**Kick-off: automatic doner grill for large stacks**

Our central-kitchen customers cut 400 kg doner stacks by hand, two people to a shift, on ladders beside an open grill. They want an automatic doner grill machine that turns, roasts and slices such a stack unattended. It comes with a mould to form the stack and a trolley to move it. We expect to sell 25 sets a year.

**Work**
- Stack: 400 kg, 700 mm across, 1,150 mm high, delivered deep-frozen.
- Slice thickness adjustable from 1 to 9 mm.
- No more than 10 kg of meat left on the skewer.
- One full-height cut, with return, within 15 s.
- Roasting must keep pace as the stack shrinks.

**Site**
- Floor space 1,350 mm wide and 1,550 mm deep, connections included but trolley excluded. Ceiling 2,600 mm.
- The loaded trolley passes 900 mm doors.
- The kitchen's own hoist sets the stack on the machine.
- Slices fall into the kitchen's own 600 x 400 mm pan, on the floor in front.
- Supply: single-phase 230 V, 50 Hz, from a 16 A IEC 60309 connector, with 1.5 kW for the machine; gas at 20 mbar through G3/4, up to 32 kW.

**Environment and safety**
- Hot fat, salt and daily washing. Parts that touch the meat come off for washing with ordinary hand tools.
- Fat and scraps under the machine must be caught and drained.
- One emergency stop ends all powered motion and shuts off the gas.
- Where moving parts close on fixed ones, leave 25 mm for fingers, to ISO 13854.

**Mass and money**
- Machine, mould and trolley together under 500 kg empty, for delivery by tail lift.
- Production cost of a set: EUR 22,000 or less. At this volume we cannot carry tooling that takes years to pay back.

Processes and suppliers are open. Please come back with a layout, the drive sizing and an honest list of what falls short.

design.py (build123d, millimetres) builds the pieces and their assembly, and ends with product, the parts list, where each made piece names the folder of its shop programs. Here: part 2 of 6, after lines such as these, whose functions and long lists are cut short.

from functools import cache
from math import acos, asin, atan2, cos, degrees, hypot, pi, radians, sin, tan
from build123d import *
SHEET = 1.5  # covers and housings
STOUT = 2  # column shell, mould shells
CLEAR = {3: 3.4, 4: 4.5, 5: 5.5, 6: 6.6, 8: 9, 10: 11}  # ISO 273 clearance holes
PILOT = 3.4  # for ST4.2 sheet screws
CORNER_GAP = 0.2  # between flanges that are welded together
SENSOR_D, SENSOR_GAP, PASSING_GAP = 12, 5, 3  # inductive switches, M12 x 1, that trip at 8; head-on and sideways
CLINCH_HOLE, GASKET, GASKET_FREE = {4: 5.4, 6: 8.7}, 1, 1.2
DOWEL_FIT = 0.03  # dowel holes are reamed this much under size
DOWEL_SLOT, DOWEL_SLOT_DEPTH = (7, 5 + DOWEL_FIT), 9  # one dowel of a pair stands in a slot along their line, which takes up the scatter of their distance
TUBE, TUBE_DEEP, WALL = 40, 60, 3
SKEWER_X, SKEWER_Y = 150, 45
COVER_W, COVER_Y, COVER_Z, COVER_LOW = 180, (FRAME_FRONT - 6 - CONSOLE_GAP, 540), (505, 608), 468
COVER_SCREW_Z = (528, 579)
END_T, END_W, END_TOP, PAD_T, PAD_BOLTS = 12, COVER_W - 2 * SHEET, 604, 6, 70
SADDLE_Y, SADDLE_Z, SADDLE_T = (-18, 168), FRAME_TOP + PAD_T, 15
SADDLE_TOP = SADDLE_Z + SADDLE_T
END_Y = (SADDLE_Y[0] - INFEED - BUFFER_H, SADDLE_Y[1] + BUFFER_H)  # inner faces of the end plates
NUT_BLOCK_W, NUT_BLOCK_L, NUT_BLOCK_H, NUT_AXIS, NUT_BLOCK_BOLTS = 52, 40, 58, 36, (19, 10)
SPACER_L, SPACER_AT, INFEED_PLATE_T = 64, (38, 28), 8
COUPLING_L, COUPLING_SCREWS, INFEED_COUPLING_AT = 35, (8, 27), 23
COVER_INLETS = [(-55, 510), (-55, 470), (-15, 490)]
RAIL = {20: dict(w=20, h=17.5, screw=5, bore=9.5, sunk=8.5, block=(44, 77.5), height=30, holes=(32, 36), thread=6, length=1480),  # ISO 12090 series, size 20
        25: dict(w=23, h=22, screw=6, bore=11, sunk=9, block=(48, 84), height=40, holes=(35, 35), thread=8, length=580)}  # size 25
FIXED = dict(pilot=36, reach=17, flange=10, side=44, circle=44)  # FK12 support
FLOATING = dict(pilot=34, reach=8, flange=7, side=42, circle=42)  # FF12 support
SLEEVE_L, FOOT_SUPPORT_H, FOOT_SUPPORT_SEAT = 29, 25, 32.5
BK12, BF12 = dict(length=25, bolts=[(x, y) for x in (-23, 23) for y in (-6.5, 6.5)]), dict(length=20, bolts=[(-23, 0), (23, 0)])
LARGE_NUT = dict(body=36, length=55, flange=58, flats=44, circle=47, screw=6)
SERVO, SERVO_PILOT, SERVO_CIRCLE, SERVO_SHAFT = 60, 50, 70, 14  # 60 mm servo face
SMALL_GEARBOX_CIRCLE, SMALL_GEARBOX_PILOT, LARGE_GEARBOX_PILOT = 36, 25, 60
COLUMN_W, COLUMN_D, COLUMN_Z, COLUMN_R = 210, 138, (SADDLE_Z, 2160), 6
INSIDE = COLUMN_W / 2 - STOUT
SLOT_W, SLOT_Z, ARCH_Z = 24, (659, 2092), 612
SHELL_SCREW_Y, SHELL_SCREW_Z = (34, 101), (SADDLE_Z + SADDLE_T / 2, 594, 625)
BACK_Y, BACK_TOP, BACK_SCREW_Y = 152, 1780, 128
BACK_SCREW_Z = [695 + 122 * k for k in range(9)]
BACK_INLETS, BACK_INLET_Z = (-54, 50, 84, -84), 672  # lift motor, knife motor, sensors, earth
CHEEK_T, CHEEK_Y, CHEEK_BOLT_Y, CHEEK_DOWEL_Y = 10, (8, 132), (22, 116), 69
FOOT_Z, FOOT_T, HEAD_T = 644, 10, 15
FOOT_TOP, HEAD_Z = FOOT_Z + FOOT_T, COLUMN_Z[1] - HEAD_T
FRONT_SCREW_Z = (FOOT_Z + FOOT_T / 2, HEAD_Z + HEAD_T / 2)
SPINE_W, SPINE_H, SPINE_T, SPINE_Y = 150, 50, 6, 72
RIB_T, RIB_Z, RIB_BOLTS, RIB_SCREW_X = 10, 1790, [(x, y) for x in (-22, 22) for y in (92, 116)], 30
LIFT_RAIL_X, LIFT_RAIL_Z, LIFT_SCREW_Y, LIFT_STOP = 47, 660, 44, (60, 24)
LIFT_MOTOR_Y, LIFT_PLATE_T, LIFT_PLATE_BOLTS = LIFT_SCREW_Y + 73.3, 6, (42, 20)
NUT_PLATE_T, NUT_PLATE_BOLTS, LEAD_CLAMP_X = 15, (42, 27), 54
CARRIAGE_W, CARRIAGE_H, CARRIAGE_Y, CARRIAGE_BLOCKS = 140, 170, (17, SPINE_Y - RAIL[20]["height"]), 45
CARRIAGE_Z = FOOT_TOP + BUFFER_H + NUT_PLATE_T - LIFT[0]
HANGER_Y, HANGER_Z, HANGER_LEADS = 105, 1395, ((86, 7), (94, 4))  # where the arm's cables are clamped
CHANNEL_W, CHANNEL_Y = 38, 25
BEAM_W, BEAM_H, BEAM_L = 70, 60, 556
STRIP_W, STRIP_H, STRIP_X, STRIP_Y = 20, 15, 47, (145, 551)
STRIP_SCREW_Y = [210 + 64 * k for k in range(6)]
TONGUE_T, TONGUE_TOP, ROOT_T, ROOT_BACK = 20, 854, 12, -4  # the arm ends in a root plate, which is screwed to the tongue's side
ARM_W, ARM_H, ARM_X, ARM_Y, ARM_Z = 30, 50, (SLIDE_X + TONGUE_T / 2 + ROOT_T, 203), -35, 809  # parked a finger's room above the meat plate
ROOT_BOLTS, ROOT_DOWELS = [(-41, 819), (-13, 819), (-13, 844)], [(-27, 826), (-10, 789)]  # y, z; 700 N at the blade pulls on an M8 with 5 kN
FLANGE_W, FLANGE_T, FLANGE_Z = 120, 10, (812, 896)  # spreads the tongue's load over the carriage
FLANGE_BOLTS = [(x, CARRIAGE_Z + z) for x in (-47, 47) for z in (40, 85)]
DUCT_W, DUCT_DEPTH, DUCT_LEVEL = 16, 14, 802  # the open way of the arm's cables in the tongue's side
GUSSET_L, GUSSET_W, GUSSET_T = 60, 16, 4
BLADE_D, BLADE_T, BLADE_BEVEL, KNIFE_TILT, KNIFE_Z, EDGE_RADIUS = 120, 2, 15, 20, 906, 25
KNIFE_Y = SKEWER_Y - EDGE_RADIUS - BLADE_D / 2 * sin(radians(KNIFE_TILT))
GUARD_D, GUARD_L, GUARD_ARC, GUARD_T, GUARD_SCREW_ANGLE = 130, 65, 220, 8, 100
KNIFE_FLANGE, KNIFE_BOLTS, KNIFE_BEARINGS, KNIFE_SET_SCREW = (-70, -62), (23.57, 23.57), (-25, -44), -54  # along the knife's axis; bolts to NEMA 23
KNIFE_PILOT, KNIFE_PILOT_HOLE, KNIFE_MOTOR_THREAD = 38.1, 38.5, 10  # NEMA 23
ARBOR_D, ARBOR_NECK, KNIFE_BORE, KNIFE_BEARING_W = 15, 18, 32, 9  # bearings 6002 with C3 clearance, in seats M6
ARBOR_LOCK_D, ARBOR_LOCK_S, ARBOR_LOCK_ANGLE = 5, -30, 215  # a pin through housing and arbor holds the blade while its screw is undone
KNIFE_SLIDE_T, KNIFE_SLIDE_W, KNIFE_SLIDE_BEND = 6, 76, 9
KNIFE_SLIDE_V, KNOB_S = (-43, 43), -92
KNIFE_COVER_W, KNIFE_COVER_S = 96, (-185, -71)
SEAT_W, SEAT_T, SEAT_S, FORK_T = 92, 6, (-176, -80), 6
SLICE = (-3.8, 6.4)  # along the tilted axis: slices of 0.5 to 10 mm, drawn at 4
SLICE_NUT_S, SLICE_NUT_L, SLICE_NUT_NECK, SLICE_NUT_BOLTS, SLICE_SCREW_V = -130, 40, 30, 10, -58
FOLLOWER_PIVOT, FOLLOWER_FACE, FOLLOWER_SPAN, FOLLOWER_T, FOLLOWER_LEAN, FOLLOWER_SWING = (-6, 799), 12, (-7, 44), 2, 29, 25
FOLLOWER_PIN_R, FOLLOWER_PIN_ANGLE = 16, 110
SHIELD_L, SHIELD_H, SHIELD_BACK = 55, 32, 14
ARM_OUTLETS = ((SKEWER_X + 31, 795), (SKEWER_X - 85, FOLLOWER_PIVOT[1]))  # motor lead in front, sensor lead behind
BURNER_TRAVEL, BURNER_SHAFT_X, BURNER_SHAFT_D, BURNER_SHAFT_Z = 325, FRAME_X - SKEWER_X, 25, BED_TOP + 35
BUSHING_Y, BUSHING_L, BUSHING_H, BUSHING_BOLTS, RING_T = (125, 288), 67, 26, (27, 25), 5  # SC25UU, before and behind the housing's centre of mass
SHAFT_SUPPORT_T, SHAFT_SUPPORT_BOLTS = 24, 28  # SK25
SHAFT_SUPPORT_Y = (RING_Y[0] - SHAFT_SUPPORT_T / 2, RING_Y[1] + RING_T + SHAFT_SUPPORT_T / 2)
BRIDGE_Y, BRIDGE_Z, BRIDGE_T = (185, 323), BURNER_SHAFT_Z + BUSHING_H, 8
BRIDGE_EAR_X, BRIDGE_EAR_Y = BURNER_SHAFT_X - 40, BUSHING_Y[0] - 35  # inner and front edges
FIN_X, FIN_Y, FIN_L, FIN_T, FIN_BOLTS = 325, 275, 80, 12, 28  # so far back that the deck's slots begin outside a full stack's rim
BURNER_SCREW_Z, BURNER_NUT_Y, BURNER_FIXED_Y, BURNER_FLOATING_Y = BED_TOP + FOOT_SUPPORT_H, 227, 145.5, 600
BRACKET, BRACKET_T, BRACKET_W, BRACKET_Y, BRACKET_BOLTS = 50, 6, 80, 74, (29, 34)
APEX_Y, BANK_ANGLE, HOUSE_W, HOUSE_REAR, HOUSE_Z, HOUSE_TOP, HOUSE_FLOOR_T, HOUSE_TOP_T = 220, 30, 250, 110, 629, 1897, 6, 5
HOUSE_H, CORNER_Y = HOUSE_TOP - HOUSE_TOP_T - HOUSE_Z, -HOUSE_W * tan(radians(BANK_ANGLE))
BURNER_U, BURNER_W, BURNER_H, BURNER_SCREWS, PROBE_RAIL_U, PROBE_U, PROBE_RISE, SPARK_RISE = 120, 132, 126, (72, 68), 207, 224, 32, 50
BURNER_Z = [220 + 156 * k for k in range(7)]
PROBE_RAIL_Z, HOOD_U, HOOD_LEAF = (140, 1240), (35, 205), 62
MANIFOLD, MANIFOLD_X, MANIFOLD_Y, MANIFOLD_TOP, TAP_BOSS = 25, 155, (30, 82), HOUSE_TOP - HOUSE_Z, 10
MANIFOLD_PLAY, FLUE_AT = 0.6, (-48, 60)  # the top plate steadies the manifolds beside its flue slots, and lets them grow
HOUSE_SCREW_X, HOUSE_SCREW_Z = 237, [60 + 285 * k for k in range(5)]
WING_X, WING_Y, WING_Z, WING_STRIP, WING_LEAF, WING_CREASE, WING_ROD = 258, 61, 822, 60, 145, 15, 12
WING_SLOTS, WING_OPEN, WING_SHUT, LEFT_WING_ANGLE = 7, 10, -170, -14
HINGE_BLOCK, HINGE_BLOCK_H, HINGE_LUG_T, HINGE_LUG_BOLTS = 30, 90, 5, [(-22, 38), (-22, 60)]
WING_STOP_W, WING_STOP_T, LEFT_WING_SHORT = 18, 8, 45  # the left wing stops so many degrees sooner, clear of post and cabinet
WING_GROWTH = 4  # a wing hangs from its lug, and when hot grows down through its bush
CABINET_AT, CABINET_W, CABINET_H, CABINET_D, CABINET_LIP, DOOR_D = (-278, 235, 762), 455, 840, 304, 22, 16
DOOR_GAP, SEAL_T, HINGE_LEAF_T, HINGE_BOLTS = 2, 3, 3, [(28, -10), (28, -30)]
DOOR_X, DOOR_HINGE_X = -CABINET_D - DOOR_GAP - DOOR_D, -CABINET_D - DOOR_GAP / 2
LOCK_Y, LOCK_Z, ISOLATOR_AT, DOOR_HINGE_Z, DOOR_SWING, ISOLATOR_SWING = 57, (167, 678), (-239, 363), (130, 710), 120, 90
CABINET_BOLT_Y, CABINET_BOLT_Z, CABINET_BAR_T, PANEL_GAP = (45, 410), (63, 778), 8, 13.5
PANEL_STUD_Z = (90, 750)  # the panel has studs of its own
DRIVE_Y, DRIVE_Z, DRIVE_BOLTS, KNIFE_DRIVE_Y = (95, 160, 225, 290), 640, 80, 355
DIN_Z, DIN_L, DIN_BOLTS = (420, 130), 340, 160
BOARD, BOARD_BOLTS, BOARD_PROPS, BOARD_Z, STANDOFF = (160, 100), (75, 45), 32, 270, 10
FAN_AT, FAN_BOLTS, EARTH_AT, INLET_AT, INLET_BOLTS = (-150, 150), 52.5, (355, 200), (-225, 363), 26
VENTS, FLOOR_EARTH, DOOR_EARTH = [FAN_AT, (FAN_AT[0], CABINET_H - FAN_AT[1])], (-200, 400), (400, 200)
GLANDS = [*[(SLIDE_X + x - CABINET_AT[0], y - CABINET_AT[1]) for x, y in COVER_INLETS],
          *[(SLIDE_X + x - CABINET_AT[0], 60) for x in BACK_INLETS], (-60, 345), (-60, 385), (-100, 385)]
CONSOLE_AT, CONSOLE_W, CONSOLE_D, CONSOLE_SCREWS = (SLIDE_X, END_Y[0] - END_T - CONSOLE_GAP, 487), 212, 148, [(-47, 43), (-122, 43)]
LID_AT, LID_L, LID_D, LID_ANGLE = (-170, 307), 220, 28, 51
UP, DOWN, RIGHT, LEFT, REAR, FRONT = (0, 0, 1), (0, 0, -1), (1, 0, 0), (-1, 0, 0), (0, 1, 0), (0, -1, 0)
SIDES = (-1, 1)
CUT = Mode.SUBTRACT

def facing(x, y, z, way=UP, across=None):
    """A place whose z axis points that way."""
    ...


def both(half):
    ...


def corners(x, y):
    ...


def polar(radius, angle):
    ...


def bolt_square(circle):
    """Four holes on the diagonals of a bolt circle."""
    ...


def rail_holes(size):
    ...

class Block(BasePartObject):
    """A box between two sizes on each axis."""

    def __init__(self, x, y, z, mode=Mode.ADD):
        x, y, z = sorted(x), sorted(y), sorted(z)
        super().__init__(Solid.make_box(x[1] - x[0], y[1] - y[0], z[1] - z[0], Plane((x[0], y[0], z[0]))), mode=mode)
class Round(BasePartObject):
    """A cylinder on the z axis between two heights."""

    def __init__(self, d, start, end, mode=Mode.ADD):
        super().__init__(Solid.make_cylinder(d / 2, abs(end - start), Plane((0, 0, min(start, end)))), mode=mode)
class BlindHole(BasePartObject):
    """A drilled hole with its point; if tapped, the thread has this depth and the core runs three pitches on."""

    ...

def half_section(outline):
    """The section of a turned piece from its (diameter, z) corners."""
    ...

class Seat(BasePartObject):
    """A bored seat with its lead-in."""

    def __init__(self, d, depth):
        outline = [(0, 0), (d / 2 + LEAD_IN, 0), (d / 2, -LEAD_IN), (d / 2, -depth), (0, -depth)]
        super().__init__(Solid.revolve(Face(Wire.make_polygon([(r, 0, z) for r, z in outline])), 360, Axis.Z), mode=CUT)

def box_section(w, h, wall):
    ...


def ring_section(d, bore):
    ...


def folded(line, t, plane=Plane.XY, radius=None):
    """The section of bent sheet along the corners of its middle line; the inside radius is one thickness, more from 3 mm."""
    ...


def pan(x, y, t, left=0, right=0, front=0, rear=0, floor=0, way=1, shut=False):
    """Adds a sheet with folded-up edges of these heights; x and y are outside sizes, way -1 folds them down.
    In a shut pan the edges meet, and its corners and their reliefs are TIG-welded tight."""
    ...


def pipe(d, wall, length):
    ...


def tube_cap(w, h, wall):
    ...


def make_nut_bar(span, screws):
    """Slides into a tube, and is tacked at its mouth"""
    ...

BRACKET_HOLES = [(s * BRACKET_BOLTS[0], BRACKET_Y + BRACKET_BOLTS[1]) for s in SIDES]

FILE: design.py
def make_coupling_guard():
    """A tube round the fixed support's flange, clamped between the two plates"""
    d = 65
    with BuildPart() as p:
        extrude(ring_section(d, d - 2 * STOUT), SPACER_L)
        with Locations(facing(d / 2, 0, INFEED_COUPLING_AT + COUPLING_SCREWS[1], RIGHT)):
            Hole(7 / 2, 4)  # reaches the coupling's set screw
    return p.part


def servo_face(t):
    Hole(SERVO_PILOT / 2 + 0.1, t)
    with Locations(*bolt_square(SERVO_CIRCLE)):
        Hole(5 / 2, t)


def make_infeed_motor_plate():
    with BuildPart() as p:
        with BuildSketch():
            RectangleRounded(2 * SPACER_AT[0] + 20, 2 * SPACER_AT[1] + 16, 6)
        extrude(amount=INFEED_PLATE_T)
        servo_face(INFEED_PLATE_T)
        with Locations(*corners(*SPACER_AT)):
            Hole(CLEAR[6] / 2)
    return p.part


def make_slide_cover():
    skirt, deep = COVER_Z[1] - COVER_Z[0], COVER_Z[1] - COVER_LOW
    with BuildPart() as p:
        pan(both(COVER_W / 2), COVER_Y, SHEET, left=deep, right=skirt, rear=deep, way=-1)
        Block((-COVER_W, 0), (COVER_Y[0], SADDLE_Y[1] + 6), (-skirt, -deep), CUT)
        with Locations(*[facing(0, y + s * END_T / 2, z - COVER_Z[1], RIGHT) for s, y in zip(SIDES, END_Y) for z in COVER_SCREW_Z]):
            Hole(CLEAR[5] / 2)
        with Locations(*COVER_INLETS):
            Hole(20 / 2, 2 * SHEET)
    return p.part


# ---------------------------------------------------------------- column and lift

def make_column_cheek():
    with BuildPart() as p:
        Block(both(CHEEK_T / 2), CHEEK_Y, (0, FOOT_Z - SADDLE_TOP))
        with Locations(*[facing(0, y, 0, DOWN) for y in CHEEK_BOLT_Y]):
            BlindHole(6, 12, tapped=True)
        with Locations(facing(0, CHEEK_DOWEL_Y, 0, DOWN)):
            BlindHole(6.1, 10)
        with Locations(*[facing(0, y, z - SADDLE_TOP, RIGHT) for y in SHELL_SCREW_Y for z in SHELL_SCREW_Z[1:]]):
            Hole(5 / 2)
    return p.part


LOWER_LEAD, COLUMN_EARTH = (84, 94), (BACK_INLETS[3], 105)
LIFT_PLATE_HOLES = [(x, LIFT_MOTOR_Y + y) for x, y in corners(*LIFT_PLATE_BOLTS)]


def make_column_foot():
    with BuildPart() as p:
        Block(both(INSIDE), CHEEK_Y, (0, FOOT_T))
        Block(both(INSIDE - 2), (CHEEK_Y[1], BACK_Y - 4), (0, FOOT_T))
        Block(both(15), (STOUT, CHEEK_Y[0]), (0, FOOT_T))  # backs the shell under its slot
        Block(both(SERVO / 2 + 3), (LIFT_MOTOR_Y - SERVO / 2 - 4, BACK_Y), (0, FOOT_T), CUT)
        with BuildSketch():
            with Locations(*LIFT_PLATE_HOLES):
                SlotOverall(11, 7.5, rotation=90)  # the belt is tensioned from above, behind the column's back
        extrude(amount=FOOT_T, mode=CUT)
        with Locations(facing(0, STOUT, FOOT_T / 2, FRONT)):
            BlindHole(5, 12, tapped=True)
        with Locations((0, LIFT_SCREW_Y, FOOT_T)):
            Seat(FIXED["pilot"], FOOT_T)
            with Locations(*bolt_square(FIXED["circle"])):
                Hole(4 / 2)
        with Locations((-LIFT_STOP[0], LIFT_STOP[1]), COLUMN_EARTH):
            Hole(6 / 2)
        with Locations(LIFT_STOP):
            Hole(SENSOR_D / 2)
        with Locations(LOWER_LEAD):
            Hole(12.5 / 2)  # lead of the lower switch
    return p.part


LIFT_RAIL_HOLES = [(s * LIFT_RAIL_X, LIFT_RAIL_Z + z) for s in SIDES for z in rail_holes(20)[::2]]
RAIL_HOLE_ZONE = 0.5  # position tolerance: half of a screw's room in the rail, whose own pitch takes the other half


def make_spine():
    with BuildPart() as p:
        Block(both(SPINE_W / 2), (0, SPINE_H), (0, HEAD_Z - FOOT_TOP))
        Block(both(SPINE_W / 2 - SPINE_T), (SPINE_T, SPINE_H), (0, HEAD_Z), CUT)
        with Locations(*[facing(x, 0, z - FOOT_TOP, FRONT) for x, z in LIFT_RAIL_HOLES]):
            Hole(5 / 2, SPINE_T + 1)
        with Locations(facing(SPINE_W / 2, HANGER_Y - 14 - SPINE_Y, HANGER_Z - FOOT_TOP, RIGHT)):
            Hole(5 / 2, SPINE_T + 1)
    return p.part


def make_spine_rib():
    rear = COLUMN_D - SHEET
    with BuildPart() as p:
        Block(both(SPINE_W / 2 - SPINE_T - 0.2), (SPINE_Y + SPINE_T, rear), (0, RIB_T))
        with Locations(*RIB_BOLTS):
            Hole(8 / 2)
        with Locations(*[facing(s * RIB_SCREW_X, rear, RIB_T / 2, REAR) for s in SIDES]):
            BlindHole(5, 10, tapped=True)
    return p.part


HEAD_POCKET = 10
TOP_SWITCH, UPPER_LEAD = (LIFT_STOP[0] - 10, LIFT_STOP[1]), (88, 122)


def make_column_head():
    with BuildPart() as p:
        with BuildSketch() as plan:
            Polygon((-INSIDE, STOUT), (INSIDE, STOUT), (INSIDE, COLUMN_D), (-INSIDE, COLUMN_D), align=None)
            fillet(plan.vertices().group_by(Axis.Y)[0], COLUMN_R)
        extrude(amount=HEAD_T)
        with Locations(facing(0, LIFT_SCREW_Y, 0, DOWN)):
            Seat(FLOATING["pilot"], HEAD_POCKET)
            with Locations(*bolt_square(FLOATING["circle"])):
                BlindHole(4, 9, tapped=True)
        with Locations(facing(-LIFT_STOP[0], LIFT_STOP[1], 0, DOWN)):
            BlindHole(6, 8, tapped=True)
        with Locations(TOP_SWITCH):
            Hole(SENSOR_D / 2)
        with Locations(*[(x, y, HEAD_T) for x, y in RIB_BOLTS]):
            CounterSinkHole(CLEAR[8] / 2, 18 / 2, counter_sink_angle=90)
        with Locations(facing(0, STOUT, HEAD_T / 2, FRONT), *[facing(INSIDE, y, HEAD_T / 2, RIGHT) for y in SHELL_SCREW_Y]):
            BlindHole(5, 12, tapped=True)
        with Locations(UPPER_LEAD):
            Hole(12.5 / 2)  # lead of the upper switch
    return p.part


def make_column_shell():
    x, y, foot = COLUMN_W / 2 - STOUT / 2, STOUT / 2, COLUMN_Z[0]
    with BuildPart() as p:
        extrude(folded([(-x, COLUMN_D), (-x, y), (x, y), (x, COLUMN_D)], STOUT, radius=COLUMN_R), COLUMN_Z[1] - foot)
        Block(both(COLUMN_W), (0, STOUT + COLUMN_R), (0, ARCH_Z - foot), CUT)
        with BuildSketch(Plane.XZ):
            with Locations((0, sum(SLOT_Z) / 2 - foot)):
                RectangleRounded(SLOT_W, SLOT_Z[1] - SLOT_Z[0], 2)
        extrude(amount=-STOUT, mode=CUT)
        with Locations(*[facing(0, y, z - foot, RIGHT) for y in SHELL_SCREW_Y for z in SHELL_SCREW_Z]):
            Hole(CLEAR[5] / 2)
        with Locations(*[facing(0, BACK_SCREW_Y, z - foot, RIGHT) for z in BACK_SCREW_Z]):
            Hole(CLEAR[4] / 2)
        with Locations(*[facing(0, 0, z - foot, FRONT) for z in FRONT_SCREW_Z], *[facing(INSIDE, y, HEAD_Z + HEAD_T / 2 - foot, RIGHT) for y in SHELL_SCREW_Y]):
            Hole(CLEAR[5] / 2, 2 * STOUT)
    return p.part


def make_column_back():
    """Lies on z = 0 with its flanges up; y runs up the column."""
    depth = BACK_Y - BACK_SCREW_Y + 12
    with BuildPart() as p:
        pan(both(INSIDE), (0, BACK_TOP - ARCH_Z), SHEET, left=depth, right=depth, rear=BACK_Y - COLUMN_D)
        with Locations(*[(s * INSIDE, 0) for s in SIDES]):
            Block(both(2 * SHEET), (0, FOOT_TOP + 2 - ARCH_Z), (BACK_Y - CHEEK_Y[1] - 1, depth), CUT)  # what is left closes the belt's room
        with Locations(*[facing(0, z - ARCH_Z, BACK_Y - BACK_SCREW_Y, RIGHT) for z in BACK_SCREW_Z]):
            Hole(PILOT / 2)
        with Locations(*[(x, BACK_INLET_Z - ARCH_Z) for x in BACK_INLETS]):
            Hole(20.5 / 2, 2 * SHEET)
    return p.part


RIB_LEVELS = (RIB_Z, HEAD_Z - RIB_T)


def make_column_upper_back():
    with BuildPart() as p:
        Block(both(INSIDE - 0.2), (0, HEAD_Z - BACK_TOP - 0.5), (0, SHEET))
        with Locations(*[(s * RIB_SCREW_X, z + RIB_T / 2 - BACK_TOP) for s in SIDES for z in RIB_LEVELS]):
            Hole(CLEAR[5] / 2)
    return p.part


BEAM_X = COLUMN_W / 2 - BEAM_W / 2


def make_top_beam():
    with BuildPart() as p:
        extrude(box_section(BEAM_W, BEAM_H, WALL), BEAM_L - 2 * WALL)
        with Locations(*[facing(STRIP_X - BEAM_X, BEAM_H / 2, y - WALL, REAR) for y in STRIP_SCREW_Y]):
            Hole(CLEAR[6] / 2, WALL + 1)
        for (x, y), d in ((TOP_SWITCH, 16), (UPPER_LEAD, 12.5)):
            with Locations(facing(x - BEAM_X, BEAM_H / 2, y - WALL, REAR)):
                Hole(d / 2, WALL + 1)
    return p.part


STRIP_BAR_Y = (STRIP_SCREW_Y[0] - 12, BEAM_L - WALL - 2)


def make_strip_nut_bar():
    return make_nut_bar(STRIP_BAR_Y, STRIP_SCREW_Y)


def make_beam_cap():
    return tube_cap(BEAM_W, BEAM_H, WALL)


def make_guide_strip():
    with BuildPart() as p:
        Block(both(STRIP_W / 2), both(STRIP_H / 2), (0, STRIP_Y[1] - STRIP_Y[0]))
        with Locations(*[facing(0, 0, y - STRIP_Y[0], REAR) for y in STRIP_SCREW_Y]):
            Hole(CLEAR[6] / 2)
    return p.part


def make_lift_motor_plate():
    with BuildPart() as p:
        with BuildSketch():
            RectangleRounded(2 * LIFT_PLATE_BOLTS[0] + 20, 64, 4)
        extrude(amount=LIFT_PLATE_T)
        servo_face(LIFT_PLATE_T)
        with Locations(*corners(*LIFT_PLATE_BOLTS)):
            Hole(6 / 2)
    return p.part


LIFT_BLOCKS = [(x, CARRIAGE_H / 2 + z) for x, z in corners(LIFT_RAIL_X, CARRIAGE_BLOCKS)]
LIFT_BLOCK_HOLES = [(x + i, z + j) for x, z in LIFT_BLOCKS for i, j in corners(*[v / 2 for v in RAIL[20]["holes"]])]
CARRIAGE_SUNK = 10


def make_lift_carriage():
    front, back = CARRIAGE_Y
    with BuildPart() as p:
        Block(both(CARRIAGE_W / 2), CARRIAGE_Y, (0, CARRIAGE_H))
        Block(both(CHANNEL_W / 2), (CHANNEL_Y, back), (0, CARRIAGE_H), CUT)  # room for screw and nut
        with Locations(*[facing(x, front, z, FRONT) for x, z in LIFT_BLOCK_HOLES]):
            CounterBoreHole(CLEAR[5] / 2, 10 / 2, CARRIAGE_SUNK)
        with Locations(*[facing(x, front, z - CARRIAGE_Z, FRONT) for x, z in FLANGE_BOLTS]):
            Hole(8 / 2)
        with Locations(*[facing(s * NUT_PLATE_BOLTS[0], NUT_PLATE_BOLTS[1], 0, DOWN) for s in SIDES]):
            BlindHole(6, 14, tapped=True)
    return p.part


def make_lift_nut_plate():
    wide, front, back, tab = CARRIAGE_W / 2, CARRIAGE_Y[0], CARRIAGE_Y[1] - 5, LARGE_NUT["body"] / 2 + 6
    with BuildPart() as p:
        with BuildSketch() as plan:
            Polygon((-wide, front), (wide, front), (wide, back), (tab, back), (tab, SPINE_Y - 3), (-tab, SPINE_Y - 3), (-tab, back), (-wide, back), align=None)
            fillet(plan.vertices(), 4)
        extrude(amount=NUT_PLATE_T)
        with Locations(facing(LEAD_CLAMP_X, front, NUT_PLATE_T / 2, FRONT)):
            BlindHole(4, 9, tapped=True)
        with Locations(facing(0, LIFT_SCREW_Y, 0, DOWN)):
            Seat(LARGE_NUT["body"], NUT_PLATE_T)
            with Locations(*bolt_square(LARGE_NUT["circle"])):
                Hole(6 / 2)
        with Locations(*[facing(s * NUT_PLATE_BOLTS[0], NUT_PLATE_BOLTS[1], 0, DOWN) for s in SIDES]):
            CounterBoreHole(CLEAR[6] / 2, 11 / 2, 7)
    return p.part


# ---------------------------------------------------------------- arm and knife; in the head z runs along the knife's axis toward the meat, y is up

ARM_FRONT, ARM_BACK, ARM_FOOT = ARM_Y - ARM_W / 2, ARM_Y + ARM_W / 2, ARM_Z - ARM_H / 2


def root_outline(back):
    """The side view of tongue and root plate; heights count from the arm's underside."""
    top = TONGUE_TOP - ARM_FOOT
    with BuildSketch(Plane.YZ) as side:
        Polygon((ARM_FRONT, 0), (back, 0), (back, top), (ARM_BACK - 2, top), (ARM_BACK - 2 - (top - ARM_H), ARM_H), (ARM_FRONT, ARM_H), align=None)
    return side.sketch


def root_holes(places, d):
    with Locations(*[facing(0, y, z - ARM_FOOT, LEFT) for y, z in places]):
        Hole(d / 2)


TONGUE_SLOT_AT = (ROOT_DOWELS[0][0], ROOT_DOWELS[0][1] - ARM_FOOT)
TONGUE_SLOT_ANGLE = degrees(atan2(ROOT_DOWELS[1][1] - ROOT_DOWELS[0][1], ROOT_DOWELS[1][0] - ROOT_DOWELS[0][0]))


def make_tongue():
    with BuildPart() as p:
        extrude(root_outline(CARRIAGE_Y[0]), TONGUE_T / 2, both=True)
        with BuildSketch(Plane.YZ.offset(TONGUE_T / 2)):
            SlotCenterPoint((CARRIAGE_Y[0], DUCT_LEVEL - ARM_FOOT), (ARM_Y, DUCT_LEVEL - ARM_FOOT), DUCT_W)
        extrude(amount=-DUCT_DEPTH, mode=CUT)
        with BuildSketch(Plane.YZ.offset(TONGUE_T / 2)):
            with Locations(TONGUE_SLOT_AT):
                SlotOverall(*DOWEL_SLOT, rotation=TONGUE_SLOT_ANGLE)
        extrude(amount=-DOWEL_SLOT_DEPTH, mode=CUT)
        root_holes(ROOT_BOLTS, CLEAR[8])
        root_holes(ROOT_DOWELS[1:], 5)
    return p.part


def make_tongue_flange():
    """Straddles the tongue, which is welded through it; its face lies on y = 0."""
    with BuildPart() as p:
        with BuildSketch(Plane.XZ):
            with Locations((0, (FLANGE_Z[1] - FLANGE_Z[0]) / 2)):
                RectangleRounded(FLANGE_W, FLANGE_Z[1] - FLANGE_Z[0], 5)
            Rectangle(TONGUE_T + CORNER_GAP, 2 * (TONGUE_TOP - FLANGE_Z[0]), mode=CUT)
        extrude(amount=-FLANGE_T)
        with Locations(*[facing(x, 0, z - FLANGE_Z[0], FRONT) for x, z in FLANGE_BOLTS]):
            CounterSinkHole(CLEAR[8] / 2, 18 / 2, counter_sink_angle=90)
    return p.part


def make_arm_root():
    with BuildPart() as p:
        extrude(root_outline(ROOT_BACK), ROOT_T, dir=RIGHT)
        with BuildSketch(Plane.YZ):
            with Locations((ARM_Y + 2, DUCT_LEVEL - ARM_FOOT)):
                RectangleRounded(20, DUCT_W, 4)  # cable way
        extrude(amount=ROOT_T, mode=CUT)
        root_holes(ROOT_BOLTS, 8)
        root_holes(ROOT_DOWELS, 5 - DOWEL_FIT)
    return p.part


def make_knife_arm():
    with BuildPart() as p:
        extrude(box_section(ARM_W, ARM_H, 2), ARM_X[1] - ARM_X[0])
        with Locations(*[facing(s * ARM_W / 2, z - ARM_Z, x - ARM_X[0], (s, 0, 0)) for s, (x, z) in zip(SIDES, ARM_OUTLETS)]):
            Hole(12.5 / 2, 3)
    return p.part


def make_arm_gusset():
    """Leads a push on the knife from the arm's top and bottom walls into the root plate."""
    with BuildPart() as p:
        with BuildSketch():
            Polygon((0, 0), (GUSSET_L, 0), (GUSSET_L, 4), (10, GUSSET_W), (0, GUSSET_W), align=None)
        extrude(amount=GUSSET_T / 2, both=True)
    return p.part


def make_arm_cap():
    return tube_cap(ARM_W, ARM_H, 2)


KNIFE = facing(SKEWER_X, KNIFE_Y, KNIFE_Z, (0, *polar(1, KNIFE_TILT)), LEFT)
SEAT_V = (KNIFE_SLIDE_V[0] - SEAT_T, KNIFE_SLIDE_V[0])
FORK_PIVOT = (FOLLOWER_PIVOT[0] - ARM_Y, FOLLOWER_PIVOT[1] - ARM_Z)


def make_head_fork():
    """Straddles the arm, carries the seat in front and the follower behind; the origin lies in the arm's middle."""
    ends = [(KNIFE * Pos(0, SEAT_V[0], s)).position for s in SEAT_S]
    (y0, z0), (y1, z1) = [(v.Y - ARM_Y, v.Z - ARM_Z) for v in ends]
    w, h, (py, pz) = ARM_W / 2 + 0.1, ARM_H / 2, FORK_PIVOT
    pin = polar(FOLLOWER_PIN_R, FOLLOWER_PIN_ANGLE - FOLLOWER_LEAN)
    with BuildPart() as p:
        with BuildSketch(Plane.YZ) as side:
            Polygon((y0, z0), (y0 + 4, z0 - 12), (-w, 2 - h), (-w, h), (w, h), (w, 2 - h), (py + 10, 2 - h), (py + 10, h - 8), (w, h + 12), (y1, h + 12), (y1, z1), align=None)
            fillet(side.vertices().group_by(Axis.X)[-1], 8)
        extrude(amount=FORK_T / 2, both=True)
        with Locations(facing(0, py, pz, RIGHT)):
            Hole(10 / 2)
        with Locations(facing(0, py + pin[0], pz + pin[1], RIGHT)):
            Hole((4 - DOWEL_FIT) / 2)
    return p.part


SEAT_DUCT, SEAT_DUCT_SIZE = (-35, -106), (22, 10)


def make_head_seat():
    """Milled on both faces, as the slice nut and the slide run on them."""
    travel = SLICE[1] - SLICE[0]
    with BuildPart() as p:
        with BuildSketch(Plane.XZ):
            with Locations((0, sum(SEAT_S) / 2)):
                Rectangle(SEAT_W, SEAT_S[1] - SEAT_S[0])
            with Locations((0, SLICE_NUT_S + sum(SLICE) / 2)):
                RectangleRounded(SLICE_NUT_NECK + 0.3, SLICE_NUT_L + travel, 2, mode=CUT)
            with Locations(SEAT_DUCT):
                SlotOverall(*SEAT_DUCT_SIZE, rotation=90, mode=CUT)
        extrude(amount=-SEAT_T)
    return p.part


LUG_T, LUG_DROP = 6, SEAT_V[0] - SLICE_SCREW_V


def make_seat_lug():
    with BuildPart() as p:
        with BuildSketch() as face:
            Polygon((-12, LUG_DROP), (-12, -10), (12, -10), (12, LUG_DROP), align=None)
            fillet(face.vertices().group_by(Axis.Y)[0], 6)
            Circle(8.3 / 2, mode=CUT)
        extrude(amount=LUG_T)
    return p.part


SLICE_NUT_W, SLICE_NUT_H = 44, 26


def make_slice_nut():
    """A T-block; its neck runs in the seat's slot. The origin lies on top, where it meets the slide."""
    with BuildPart() as p:
        Block(both(SLICE_NUT_W / 2), both(SLICE_NUT_L / 2), (-SLICE_NUT_H, -SEAT_T - 0.1))
        with BuildSketch():
            RectangleRounded(SLICE_NUT_NECK, SLICE_NUT_L, 3)
        extrude(amount=-SEAT_T - 0.1)
        with Locations(*[(s * SLICE_NUT_BOLTS, 0) for s in SIDES]):
            Hole(CLEAR[4] / 2)
        with Locations(facing(0, 0, SLICE_SCREW_V - SEAT_V[1], FRONT)):
            Hole(8 / 2)
    return p.part


KNOB_CORD, KNOB_GAP = 1.5, 1.2  # an O-ring under the knob, squeezed by a fifth, keeps the setting
SLICE_CLIP, SLICE_THREAD = (LUG_T + KNOB_GAP - 0.1, LUG_T + KNOB_GAP + 0.7), (16, 44)
SLICE_SCREW = [(0, -10), (19, -10), (20, -9.5), (20, -0.5), (19, 0), (8, 0), (8, SLICE_CLIP[0]), (6, SLICE_CLIP[0]), (6, SLICE_CLIP[1]), (8, SLICE_CLIP[1]), (8, SLICE_THREAD[1] - 0.8), (6.4, SLICE_THREAD[1]), (0, SLICE_THREAD[1])]


def make_slice_screw():
    with BuildPart() as p:
        revolve(half_section(SLICE_SCREW), Axis.Z)
    return p.part


def make_knife_slide():
    t, (low, high) = KNIFE_SLIDE_T, KNIFE_SLIDE_V
    upright, notch = KNIFE_FLANGE[0] - t / 2, KNIFE_SLIDE_W / 2 + SEAT_DUCT[0] + SEAT_DUCT_SIZE[1] / 2
    with BuildPart() as p:
        extrude(folded([(low + t / 2, -160), (low + t / 2, upright), (high - t / 2, upright), (high - t / 2, KNOB_S - 16)], t, Plane.YZ.offset(-KNIFE_SLIDE_W / 2), KNIFE_SLIDE_BEND), KNIFE_SLIDE_W)
        with BuildSketch(Plane.XZ.offset(-low)):
            with Locations((-KNIFE_SLIDE_W / 2, SEAT_DUCT[1])):
                RectangleRounded(2 * notch, SEAT_DUCT_SIZE[0], t)  # the motor's lead comes up here
        extrude(amount=-t, mode=CUT)
        with Locations((0, 0, upright)):
            Hole(KNIFE_PILOT_HOLE / 2, t)
            with Locations(*corners(*KNIFE_BOLTS)):
                Hole(CLEAR[4] / 2, t)
        with Locations(*[facing(s * SLICE_NUT_BOLTS, low, SLICE_NUT_S, FRONT) for s in SIDES]):
            Hole(4 / 2, t + 1)
        with Locations(facing(0, high, KNOB_S, REAR)):
            Hole(4 / 2, t + 1)
    return p.part


ARBOR_LOCK_WAY = (*polar(1, ARBOR_LOCK_ANGLE), 0)
KNIFE_SEAT, KNIFE_SHOULDERS = KNIFE_BORE - 0.01, [s + KNIFE_BEARING_W for s in KNIFE_BEARINGS]
KNIFE_HOUSING = [(28, KNIFE_SHOULDERS[1]), (KNIFE_SEAT, KNIFE_SHOULDERS[1]), (KNIFE_SEAT, KNIFE_FLANGE[0] + 0.5), (KNIFE_BORE + 1, KNIFE_FLANGE[0]), (77, KNIFE_FLANGE[0]), (78, KNIFE_FLANGE[0] + 0.5), (78, KNIFE_FLANGE[1] - 0.5), (77, KNIFE_FLANGE[1]),
                 (42, KNIFE_FLANGE[1]), (42, -9), (40, -8), (KNIFE_BORE + 1, -8), (KNIFE_SEAT, -8.5), (KNIFE_SEAT, KNIFE_BEARINGS[0]), (28, KNIFE_BEARINGS[0])]


def make_knife_housing():
    with BuildPart() as p:
        revolve(half_section(KNIFE_HOUSING), Axis.Z)
        with Locations(*[(x, y, KNIFE_FLANGE[1]) for x, y in corners(*KNIFE_BOLTS)]):
            Hole(CLEAR[4] / 2, 9)
        with Locations(facing(0, -21, KNIFE_SET_SCREW, FRONT)):
            Hole(5.5 / 2, 10)  # reaches the arbor's set screw
        with Locations(facing(*polar(21, ARBOR_LOCK_ANGLE), ARBOR_LOCK_S, ARBOR_LOCK_WAY, UP)):
            Hole(ARBOR_LOCK_D / 2, 10)
    return p.part


ARBOR_END, ARBOR_FLATS, CLIP_S = -66, 12, KNIFE_BEARINGS[1]
ARBOR_SEAT, CLIP_GROOVE = ARBOR_D + 0.01, 14.3  # k5; DIN 471

ARBOR = [(0, -48), (8, -48), (8, ARBOR_END), (ARBOR_D - 1, ARBOR_END), (ARBOR_SEAT, ARBOR_END + 0.5), (ARBOR_SEAT, CLIP_S - 1.1), (CLIP_GROOVE, CLIP_S - 1.1), (CLIP_GROOVE, CLIP_S), (ARBOR_SEAT, CLIP_S),
         (ARBOR_SEAT, KNIFE_SHOULDERS[0]), (ARBOR_NECK - 1, KNIFE_SHOULDERS[0]), (ARBOR_NECK, KNIFE_SHOULDERS[0] + 1), (ARBOR_NECK, -6), (29, -6), (29, -BLADE_T), (14, -BLADE_T), (14, -0.2), (0, -0.2)]


def make_arbor():
    with BuildPart() as p:
        revolve(half_section(ARBOR), Axis.Z)
        with Locations(*[(s * (ARBOR_FLATS / 2 + 2), 0) for s in SIDES]):
            Block(both(2), both(8), (-BLADE_T, 0), CUT)
        with Locations((0, 0, -0.2)):
            BlindHole(6, 12, tapped=True)
        with Locations(facing(0, -ARBOR_D / 2, KNIFE_SET_SCREW, FRONT)):
            Hole(4 / 2, 6)
        with Locations(facing(0, 0, ARBOR_LOCK_S, ARBOR_LOCK_WAY, UP)):
            Hole(ARBOR_LOCK_D / 2)
    return p.part


def make_blade():
    heel = BLADE_D - 2 * BLADE_T / tan(radians(BLADE_BEVEL))
    with BuildPart() as p:
        revolve(half_section([(0, 0), (0, -BLADE_T), (heel, -BLADE_T), (BLADE_D, 0)]), Axis.Z)
        with BuildSketch():
            Circle(14.2 / 2)
            Rectangle(ARBOR_FLATS + 0.2, 16, mode=Mode.INTERSECT)
        extrude(amount=-BLADE_T, mode=CUT)
    return p.part


GUARD_SCREWS, GUARD_SCREW_S = both(GUARD_SCREW_ANGLE), KNIFE_FLANGE[1] + GUARD_T / 2  # degrees from the top


def make_blade_guard():
    """A hood of rolled sheet, which comes off for washing; it begins on +x."""
    with BuildPart() as p:
        revolve(half_section([(GUARD_D - 2 * STOUT, 0), (GUARD_D, 0), (GUARD_D, GUARD_L), (GUARD_D - 2 * STOUT, GUARD_L)]), Axis.Z, GUARD_ARC)
        with Locations(*[Rot(0, 0, GUARD_ARC / 2 + a) * facing(GUARD_D / 2, 0, GUARD_L + GUARD_SCREW_S, RIGHT) for a in GUARD_SCREWS]):
            Hole(CLEAR[4] / 2, 2 * STOUT)
    return p.part


def make_guard_back():
    radius = GUARD_D / 2 - STOUT - 0.25  # the open hood springs in by this play
    with BuildPart() as p:
        with BuildSketch():
            Circle(radius)
            with Locations((0, -31 - GUARD_D / 2)):
                Rectangle(GUARD_D, GUARD_D, mode=CUT)
            Circle(42.6 / 2, mode=CUT)
            with Locations(*corners(*KNIFE_BOLTS)):
                Circle(CLEAR[4] / 2, mode=CUT)
        extrude(amount=GUARD_T)
        with Locations(*[Rot(0, 0, 90 + a) * facing(radius, 0, GUARD_T / 2, RIGHT) for a in GUARD_SCREWS]):
            BlindHole(4, 8, tapped=True)
    return p.part


def make_motor_cover():
    """Lies on z = 0 with its flanges down; y runs along the knife's axis."""
    deep = KNIFE_SLIDE_V[1] + SHEET - SEAT_V[0] - 3
    with BuildPart() as p:
        pan(both(KNIFE_COVER_W / 2), KNIFE_COVER_S, SHEET, left=deep, right=deep, front=deep, way=-1)
        with Locations((0, KNOB_S)):
            Hole(CLEAR[4] / 2, 2 * SHEET)
    return p.part


FOLLOWER_W, FOLLOWER_SLIP = SEAT_W / 2 - FORK_T - 0.5, 4.5  # with its screw out, it slips this far off the sensor for washing


def make_follower():
    """Rides on the meat under the blade; the origin lies on its pivot, and z runs toward its tip."""
    t, (heel, tip) = FOLLOWER_T, FOLLOWER_SPAN
    x, y = FOLLOWER_W - t / 2, FOLLOWER_FACE - t / 2
    with BuildPart() as p:
        extrude(folded([(-x, -11), (-x, y), (x - FOLLOWER_SLIP, y), (x - FOLLOWER_SLIP, -11)], t, Plane.XY.offset(heel)), tip - heel)
        with BuildSketch(Plane.YZ.offset(FOLLOWER_W - FOLLOWER_SLIP)):
            Circle(6.2 / 2)
        extrude(amount=-t, mode=CUT)
        with BuildSketch(Plane.YZ.offset(-FOLLOWER_W)):
            Circle(6.2 / 2)
            with Locations((0, 3.6)):
                Rectangle(8, 4, mode=CUT)  # the flat of the sensor's shaft
            SlotArc(follower_slot(), 4.2)
        extrude(amount=t, mode=CUT)
    return p.part


def follower_slot():
    return Edge.make_circle(FOLLOWER_PIN_R, start_angle=FOLLOWER_PIN_ANGLE - FOLLOWER_SWING + 0.35, end_angle=FOLLOWER_PIN_ANGLE - 0.35)


FOLLOWER_THREAD = (1.5, SEAT_W / 2 - FOLLOWER_W + FOLLOWER_SLIP - 0.2)
FOLLOWER_SCREW = [(0, -10), (19, -10), (20, -9.5), (20, -0.5), (19, 0), (8.4, 0), (8.4, FOLLOWER_THREAD[0]), (10, FOLLOWER_THREAD[0]), (10, FOLLOWER_THREAD[1] - 0.6), (8.8, FOLLOWER_THREAD[1]),
                  (6, FOLLOWER_THREAD[1]), (6, FOLLOWER_THREAD[1] + 3.5), (5, FOLLOWER_THREAD[1] + 4), (0, FOLLOWER_THREAD[1] + 4)]


def make_follower_screw():
    """Its end is the follower's right pivot, and its shoulder takes the drag of the turning meat"""
    with BuildPart() as p:
        revolve(half_section(FOLLOWER_SCREW), Axis.Z)
    return p.part


def make_sensor_shield():
    """Polished; shades the angle sensor and its lead from the burners. Lies on z = 0; its flanges reach the arm, and it is open below"""
    deep = FOLLOWER_PIVOT[0] + SHIELD_BACK - ARM_BACK
    with BuildPart() as p:
        pan((-SHIELD_L, 0), both(SHIELD_H / 2), SHEET, right=deep, rear=deep)
        with Locations(facing(0, 0, SHIELD_BACK, RIGHT)):
            Hole(10.3 / 2, 2 * SHEET)
    return p.part


# ---------------------------------------------------------------- burner carriage

SHAFT_Y = (SHAFT_SUPPORT_Y[0] - SHAFT_SUPPORT_T / 2, SHAFT_SUPPORT_Y[1] + SHAFT_SUPPORT_T / 2)
SHAFT_L = SHAFT_Y[1] - SHAFT_Y[0]
BURNER_SHAFT = [(0, 0), (BURNER_SHAFT_D - 2, 0), (BURNER_SHAFT_D, 2), (BURNER_SHAFT_D, SHAFT_L - 2), (BURNER_SHAFT_D - 2, SHAFT_L), (0, SHAFT_L)]  # the ends lead into the bushings' lips


def make_burner_shaft():
    with BuildPart() as p:
        revolve(half_section(BURNER_SHAFT), Axis.Z)
    return p.part


def make_burner_motor_bracket():
    with BuildPart() as p:
        Block((0, BRACKET), (0, BRACKET), both(BRACKET_W / 2))
        Block((BRACKET_T, BRACKET), (BRACKET_T, BRACKET), both(BRACKET_W), CUT)
        with Locations(facing(0, FOOT_SUPPORT_H, 0, LEFT)):
            Hole(SMALL_GEARBOX_PILOT / 2, BRACKET_T + 1)
            with Locations(*bolt_square(SMALL_GEARBOX_CIRCLE)):
                Hole(CLEAR[4] / 2, BRACKET_T + 1)
        with Locations(*[facing(BRACKET_BOLTS[1], 0, s * BRACKET_BOLTS[0], FRONT) for s in SIDES]):
            Hole(CLEAR[6] / 2, BRACKET_T + 1)
    return p.part


def make_burner_coupling_guard():
    """A hat on the bracket's foot; its clinch nuts take the bracket's screws from below"""
    wall, low, top, foot = 18 + SHEET / 2, SHEET / 2, FOOT_SUPPORT_H - BRACKET_T + 19, BRACKET_W / 2
    with BuildPart() as p:
        extrude(folded([(-foot, low), (-wall, low), (-wall, top), (wall, top), (wall, low), (foot, low)], SHEET, Plane.XZ.offset(-BRACKET_Y - BRACKET_T - 1)),
                -(BURNER_FIXED_Y - BK12["length"] / 2 - BRACKET_Y - BRACKET_T - 2))
        with Locations(*BRACKET_HOLES):
            Hole(CLINCH_HOLE[6] / 2, 2 * SHEET)
    return p.part


BUSHINGS = [(s * BURNER_SHAFT_X, y) for s in SIDES for y in BUSHING_Y]
BUSHING_HOLES = [(x + i, y + j) for x, y in BUSHINGS for i, j in corners(*BUSHING_BOLTS)]
BRIDGE_NUT_HOLES = [(x - SKEWER_X, BURNER_NUT_Y + y) for x, y in corners(*NUT_BLOCK_BOLTS)]


def make_burner_bridge():
    """Two ears reach forward to the front bushings, on either side of the skewer's drive."""
    with BuildPart() as p:
        with BuildSketch() as plan:
            with Locations((0, BRIDGE_EAR_Y)):
                Rectangle(2 * FIN_X + FIN_T + 12, BRIDGE_Y[1] - BRIDGE_EAR_Y, align=(Align.CENTER, Align.MIN))
                Rectangle(2 * BRIDGE_EAR_X, BRIDGE_Y[0] - BRIDGE_EAR_Y, align=(Align.CENTER, Align.MIN), mode=CUT)
            fillet(plan.vertices(), 5)
            with Locations((50, sum(BRIDGE_Y) / 2)):
                RectangleRounded(280, 60, 20, mode=CUT)
            with Locations(*BUSHING_HOLES):
                Circle(CLEAR[8] / 2, mode=CUT)
            with Locations(*BRIDGE_NUT_HOLES):
                Circle(CLEAR[6] / 2, mode=CUT)
        extrude(amount=BRIDGE_T)
    return p.part


FIN_H = HOUSE_Z - HOUSE_FLOOR_T - BRIDGE_Z - BRIDGE_T
FIN_HOLES = [(x, FIN_Y - APEX_Y + y) for x, y in corners(FIN_X, FIN_BOLTS)]


def make_burner_fin():
    with BuildPart() as p:
        Block(both(FIN_T / 2), both(FIN_L / 2), (0, FIN_H))
        with Locations(*[(0, s * FIN_BOLTS, FIN_H) for s in SIDES]):
            BlindHole(8, 16, tapped=True)
    return p.part


def bank(side, u, z, out=0):
    """A place on a bank's face, u from the middle of the housing; its z axis points at the meat, its y axis up."""
    along, normal = Vector(side * cos(radians(BANK_ANGLE)), -sin(radians(BANK_ANGLE))), Vector(-side * sin(radians(BANK_ANGLE)), -cos(radians(BANK_ANGLE)))
    return Plane(along * u + normal * out + Vector(0, 0, z), x_dir=along * side, z_dir=normal).location


def mirrored(half):
    """A closed outline from its right half, which begins on the middle line."""
    return half + [(-x, y) for x, y in reversed(half[1:])]


HINGE_Y = WING_Y - APEX_Y


def make_burner_floor():
    edge, ear, fin = WING_X + HINGE_BLOCK / 2 + 5, HINGE_Y - HINGE_BLOCK / 2 - 5, FIN_Y - APEX_Y
    with BuildPart() as p:
        with BuildSketch():
            Polygon(*mirrored([(0, -3), (225, -133), (238, ear), (edge, ear), (edge, fin - 70), (FIN_X + 14, fin - FIN_L / 2), (FIN_X + 14, fin + FIN_L / 2), (edge, HOUSE_REAR)]), align=None)
            with Locations((-60, 55)):
                RectangleRounded(280, 60, 15, mode=CUT)  # air for the burners
            with Locations(*FIN_HOLES):
                Circle(CLEAR[8] / 2, mode=CUT)
        extrude(amount=-HOUSE_FLOOR_T)
    return p.part


def burner_shell(side):
    m = SHEET / 2
    face = lambda x: m / cos(radians(BANK_ANGLE)) - x * tan(radians(BANK_ANGLE))
    line = [(m, 25), (m, face(m)), (HOUSE_W - m, face(HOUSE_W - m)), (HOUSE_W - m, HOUSE_REAR - m), (HOUSE_SCREW_X - 12, HOUSE_REAR - m)]
    extrude(folded([(side * x, y) for x, y in line], SHEET), HOUSE_H)
    with Locations(*[bank(side, BURNER_U, z) for z in BURNER_Z]):
        Block(both(BURNER_W / 2 + 1), both(BURNER_H / 2 + 1), both(3), CUT)
        with Locations(*[(s * BURNER_SCREWS[0], s * BURNER_SCREWS[1]) for s in SIDES]):
            Hole(PILOT / 2, 3)
    with Locations(*[bank(side, PROBE_U, z + rise) for z in BURNER_Z for rise in (PROBE_RISE, SPARK_RISE)]):
        Hole(CLINCH_HOLE[6] / 2, 3)
    with Locations(*[facing(side * HOUSE_SCREW_X, HOUSE_REAR, z, REAR) for z in HOUSE_SCREW_Z]):
        Hole(PILOT / 2, 3)


VALVES = [(y, z - 40) for y in MANIFOLD_Y for z in BURNER_Z]


def make_left_burner_shell():
    with BuildPart() as p:
        burner_shell(-1)
    return p.part


def make_right_burner_shell():
    with BuildPart() as p:
        burner_shell(1)
        with Locations(*[facing(HOUSE_W, y, z, RIGHT) for y, z in VALVES]):
            Hole(36 / 2, 3)
    return p.part


HINGE_LUG_HOLES = [(s * (WING_X + x), HINGE_Y + y) for s in SIDES for x, y in HINGE_LUG_BOLTS]


def make_burner_top():
    with BuildPart() as p:
        with BuildSketch():
            Polygon(*mirrored([(0, 0), (HOUSE_W - 4, CORNER_Y + 2.3), (HOUSE_W, CORNER_Y + 5), (HOUSE_W, HOUSE_REAR)]), align=None)
            with Locations(FLUE_AT), GridLocations(24, 0, 15, 1):
                SlotOverall(60, 10, rotation=90, mode=CUT)
            with Locations(*[(MANIFOLD_X, y) for y in MANIFOLD_Y]):
                RectangleRounded(MANIFOLD + MANIFOLD_PLAY, MANIFOLD + MANIFOLD_PLAY, WALL, mode=CUT)
        extrude(amount=HOUSE_TOP_T)
        with Locations(*HINGE_LUG_HOLES):
            Hole(5 / 2)
    return p.part


def make_burner_back():
    with BuildPart() as p:
        with BuildSketch():
            with Locations((0, HOUSE_H / 2)):
                Rectangle(2 * HOUSE_W, HOUSE_H)
            with Locations((MANIFOLD_X, 0)):
                RectangleRounded(44, 72, 5, mode=CUT)
            with Locations((0, 160), (0, HOUSE_H - 160)), GridLocations(130, 24, 3, 5):
                SlotOverall(100, 8, mode=CUT)
            with Locations(*[(s * HOUSE_SCREW_X, z) for s in SIDES for z in HOUSE_SCREW_Z]):
                Circle(CLEAR[4] / 2, mode=CUT)
        extrude(amount=SHEET)
    return p.part


def make_hood():
    """x runs along the bank, z toward the meat."""
    reach, rise = polar(HOOD_LEAF, 45)
    length = HOOD_U[1] - HOOD_U[0]
    with BuildPart() as p:
        extrude(folded([(STOUT / 2, -28), (STOUT / 2, -2), (STOUT / 2 + rise, reach - 2)], STOUT, Plane.YZ.offset(-length / 2)), length)
    return p.part


def make_probe_rail():
    """Backs the thermocouples' tips and stiffens the bank's edge; it carries no gas."""
    return pipe(12, 1.5, PROBE_RAIL_Z[1] - PROBE_RAIL_Z[0])


def make_manifold():
    with BuildPart() as p:
        extrude(box_section(MANIFOLD, MANIFOLD, WALL), MANIFOLD_TOP - MANIFOLD)
        with Locations(*[facing(MANIFOLD / 2, 0, z - MANIFOLD, RIGHT) for _, z in VALVES[:len(BURNER_Z)]]):
            Hole(8 / 2, WALL + 1)
    return p.part


def make_tap_boss():
    with BuildPart() as p:
        Round(16, 0, TAP_BOSS)
        Hole(10 / 2)  # M10 x 1
    return p.part


HEADER_Y = MANIFOLD_Y[0] - 20


def make_gas_header():
    with BuildPart() as p:
        extrude(box_section(MANIFOLD, MANIFOLD, WALL), HOUSE_REAR - HEADER_Y)
        with Locations(*[facing(0, -MANIFOLD / 2, y - HEADER_Y, FRONT) for y in MANIFOLD_Y]):
            Hole(15 / 2, WALL + 1)
    return p.part


def make_manifold_cap():
    return tube_cap(MANIFOLD, MANIFOLD, WALL)


G_HALF = 20.96  # ISO 228 G1/2
NIPPLE = [(14, 0), (34, 0), (34, 4), (18.4, 4), (18.4, 8), (G_HALF, 8), (G_HALF, 22.7), (18.4, 24), (14, 24)]


def make_gas_nipple():
    with BuildPart() as p:
        revolve(half_section(NIPPLE), Axis.Z)
    return p.part


def make_hinge_block():
    """The ledge at its back stops the wing both ways."""
    with BuildPart() as p:
        Block(both(HINGE_BLOCK / 2), both(HINGE_BLOCK / 2), (0, HINGE_BLOCK_H))
        Block(both(HINGE_BLOCK / 2), (WING_STOP_W / 2, HINGE_BLOCK / 2), (0, HINGE_BLOCK_H + WING_STOP_T + 1))
        with Locations((0, 0, HINGE_BLOCK_H)):
            BlindHole(16, 22)
    return p.part


def wing_stop(fingers):
    with BuildSketch() as plan:
        Circle(WING_STOP_W / 2 - 0.3)
        with Locations(*[Rot(0, 0, a) * Pos(12, 0) for a in fingers]):
            Rectangle(16, WING_STOP_W)
    extrude(plan.sketch, WING_STOP_T)
    Hole(WING_ROD / 2 + 0.1)


def make_wing_stop():
    with BuildPart() as p:
        wing_stop([0])
    return p.part


def make_left_wing_stop():
    with BuildPart() as p:
        wing_stop([0, -LEFT_WING_SHORT])
    return p.part


def make_hinge_lug():
    """Holds the top of a wing's rod; the left one is turned over."""
    with BuildPart() as p:
        with BuildSketch() as plan:
            Polygon((-32, -12), (26, -12), (26, 16), (-10, 30), (-10, 70), (-32, 70), align=None)
            fillet(plan.vertices(), 5)
            Circle(6.3 / 2, mode=CUT)
            with Locations(*HINGE_LUG_BOLTS):
                Circle(CLEAR[5] / 2, mode=CUT)
        extrude(amount=HINGE_LUG_T / 2, both=True)
    return p.part


WING_TOP, WING_ROD_Z, WING_STOP_Z = HOUSE_TOP - 3, HOUSE_Z + HINGE_BLOCK_H - 15, HOUSE_Z + HINGE_BLOCK_H + WING_GROWTH
WING_H = WING_TOP - WING_Z


def make_wing_rod():
    with BuildPart() as p:
        Round(WING_ROD, 0, WING_TOP - WING_ROD_Z)
        with Locations((0, 0, WING_TOP - WING_ROD_Z)):
            BlindHole(6, 14, tapped=True)
    return p.part


def make_wing():
    """Heat shield; the left one is turned over."""
    dx, dy = polar(WING_LEAF, -WING_CREASE)
    with BuildPart() as p:
        extrude(folded([(WING_ROD / 2, 0), (WING_STRIP, 0), (WING_STRIP + dx, dy)], SHEET), WING_H / 2, both=True)
        tips = [e for e in p.edges() if abs(e.length - SHEET) < 0.01 and e.center().X > WING_STRIP + dx - 1]
        fillet(tips, 30)
        with BuildSketch(Plane.XZ):
            with Locations((22, 0)), GridLocations(0, BURNER_Z[1] - BURNER_Z[0], 1, WING_SLOTS):
                SlotOverall(46, 12, rotation=90)
        extrude(amount=SHEET, both=True, mode=CUT)
    return p.part


# ---------------------------------------------------------------- cabinet and console

def make_cabinet_bar():
    with BuildPart() as p:
        Block(both(CABINET_BAR_T / 2), both(25), (0, CABINET_W - 40))
        with Locations(*[facing(0, 0, y - 20, RIGHT) for y in CABINET_BOLT_Y]):
            Hole(8 / 2)
    return p.part


CABINET_BOLTS, PANEL_STUDS = [[(y, z) for y in CABINET_BOLT_Y for z in levels] for levels in (CABINET_BOLT_Z, PANEL_STUD_Z)]
HINGE_HOLES = [(DOOR_HINGE_X + x, level + z) for level in DOOR_HINGE_Z for x, z in HINGE_BOLTS]


def make_cabinet_body():
    m, d, w = SHEET / 2, CABINET_D, CABINET_W
    with BuildPart() as p:
        extrude(folded([(m - d, CABINET_LIP), (m - d, m), (-m, m), (-m, w - m), (m - d, w - m), (m - d, w - CABINET_LIP)], SHEET, Plane.XY.offset(SHEET)), CABINET_H - 2 * SHEET)
        with Locations(*[facing(0, y, z, RIGHT) for y, z in CABINET_BOLTS]):
            Hole(CLEAR[8] / 2, 3)
        with Locations(facing(ISOLATOR_AT[0], 0, ISOLATOR_AT[1], FRONT)):
            Hole(22.3 / 2, 3)  # IEC 60947-5-1
        with BuildSketch(Plane.XZ.offset(-w)):
            with Locations(*VENTS), GridLocations(0, 12, 1, 8):
                SlotOverall(90, 6)
            for vent, d in zip(VENTS, (CLEAR[4], PILOT)):
                with Locations(vent), Locations(*corners(FAN_BOLTS, FAN_BOLTS)):
                    Circle(d / 2)
            with Locations(INLET_AT):
                Circle(44 / 2)
                with Locations(*corners(INLET_BOLTS, INLET_BOLTS)):
                    Circle(PILOT / 2)
            with Locations(*HINGE_HOLES):
                Circle(CLINCH_HOLE[6] / 2)
        extrude(amount=SHEET, mode=CUT)
    return p.part


def cabinet_plan():
    with BuildSketch() as plan:
        with Locations((-CABINET_D / 2, CABINET_W / 2)):
            RectangleRounded(CABINET_D, CABINET_W, 2 * SHEET)
    return plan.sketch


def make_cabinet_roof():
    with BuildPart() as p:
        extrude(cabinet_plan(), SHEET)
    return p.part


def make_cabinet_floor():
    with BuildPart() as p:
        extrude(cabinet_plan(), SHEET)
        with Locations(*GLANDS):
            Hole(20.5 / 2)
    return p.part


def make_cabinet_sill():
    with BuildPart() as p:
        Block((0, SHEET), (CABINET_LIP, CABINET_W - CABINET_LIP), (0, CABINET_LIP - SHEET))
    return p.part


def make_door():
    """Lies on z = 0 with its flanges up; x runs to the rear, y up."""
    with BuildPart() as p:
        pan((0, CABINET_W), (0, CABINET_H), SHEET, DOOR_D, DOOR_D, DOOR_D, DOOR_D, shut=True)
        with Locations(*[(LOCK_Y, z) for z in LOCK_Z]):
            Hole(22.3 / 2, 2 * SHEET)
    return p.part


def make_seal_frame():
    """Stiffens the door's flanges and carries its seal"""
    with BuildPart() as p:
        with BuildSketch():
            Rectangle(CABINET_W - 2 * SHEET, CABINET_H - 2 * SHEET)
            RectangleRounded(CABINET_W - 2 * CABINET_LIP, CABINET_H - 2 * CABINET_LIP, 10, mode=CUT)
        extrude(amount=-SHEET)
    return p.part


DRIVE_HOLES = [(y, DRIVE_Z + s * DRIVE_BOLTS) for y in (*DRIVE_Y, KNIFE_DRIVE_Y) for s in SIDES]
DIN_HOLES = [(CABINET_W / 2 + s * DIN_BOLTS, z) for z in DIN_Z for s in SIDES]
BOARD_SCREWS = corners(*BOARD_BOLTS) + [(0, y) for y in both(BOARD_PROPS)]
BOARD_HOLES = [(CABINET_W / 2 + y, BOARD_Z + z) for y, z in BOARD_SCREWS]


def make_mounting_panel():
    with BuildPart() as p:
        with BuildSketch():
            with Locations((CABINET_W / 2, CABINET_H / 2)):
                RectangleRounded(CABINET_W - 2 * CABINET_LIP - 10, CABINET_H - 80, 5)
            with Locations(*PANEL_STUDS):
                Circle(CLEAR[8] / 2, mode=CUT)
        extrude(amount=STOUT)
        with Locations(*DRIVE_HOLES, *DIN_HOLES):
            Hole(CLINCH_HOLE[4] / 2)
        with Locations(*BOARD_HOLES):
            Hole(4.2 / 2)
        with Locations(EARTH_AT):
            Hole(6 / 2)
    return p.part


def make_panel_spacer():
    return pipe(16, 3, PANEL_GAP)


def make_control_board():
    with BuildPart() as p:
        with BuildSketch():
            Rectangle(*BOARD)
            with Locations(*BOARD_SCREWS):
                Circle(3.2 / 2, mode=CUT)
        extrude(amount=1.6)
    return p.part


CONSOLE_IN, CONSOLE_BACK_T = CONSOLE_W / 2 - SHEET, 3
LID = facing(0, *LID_AT, (0, *polar(1, 90 + LID_ANGLE)), RIGHT)
LID_FOOT, LID_HEAD = [(LID * Pos(0, v, -LID_D)).position for v in (0, LID_L)]
CONSOLE_H = round(LID_HEAD.Z + LID_HEAD.Y / tan(radians(LID_ANGLE)))
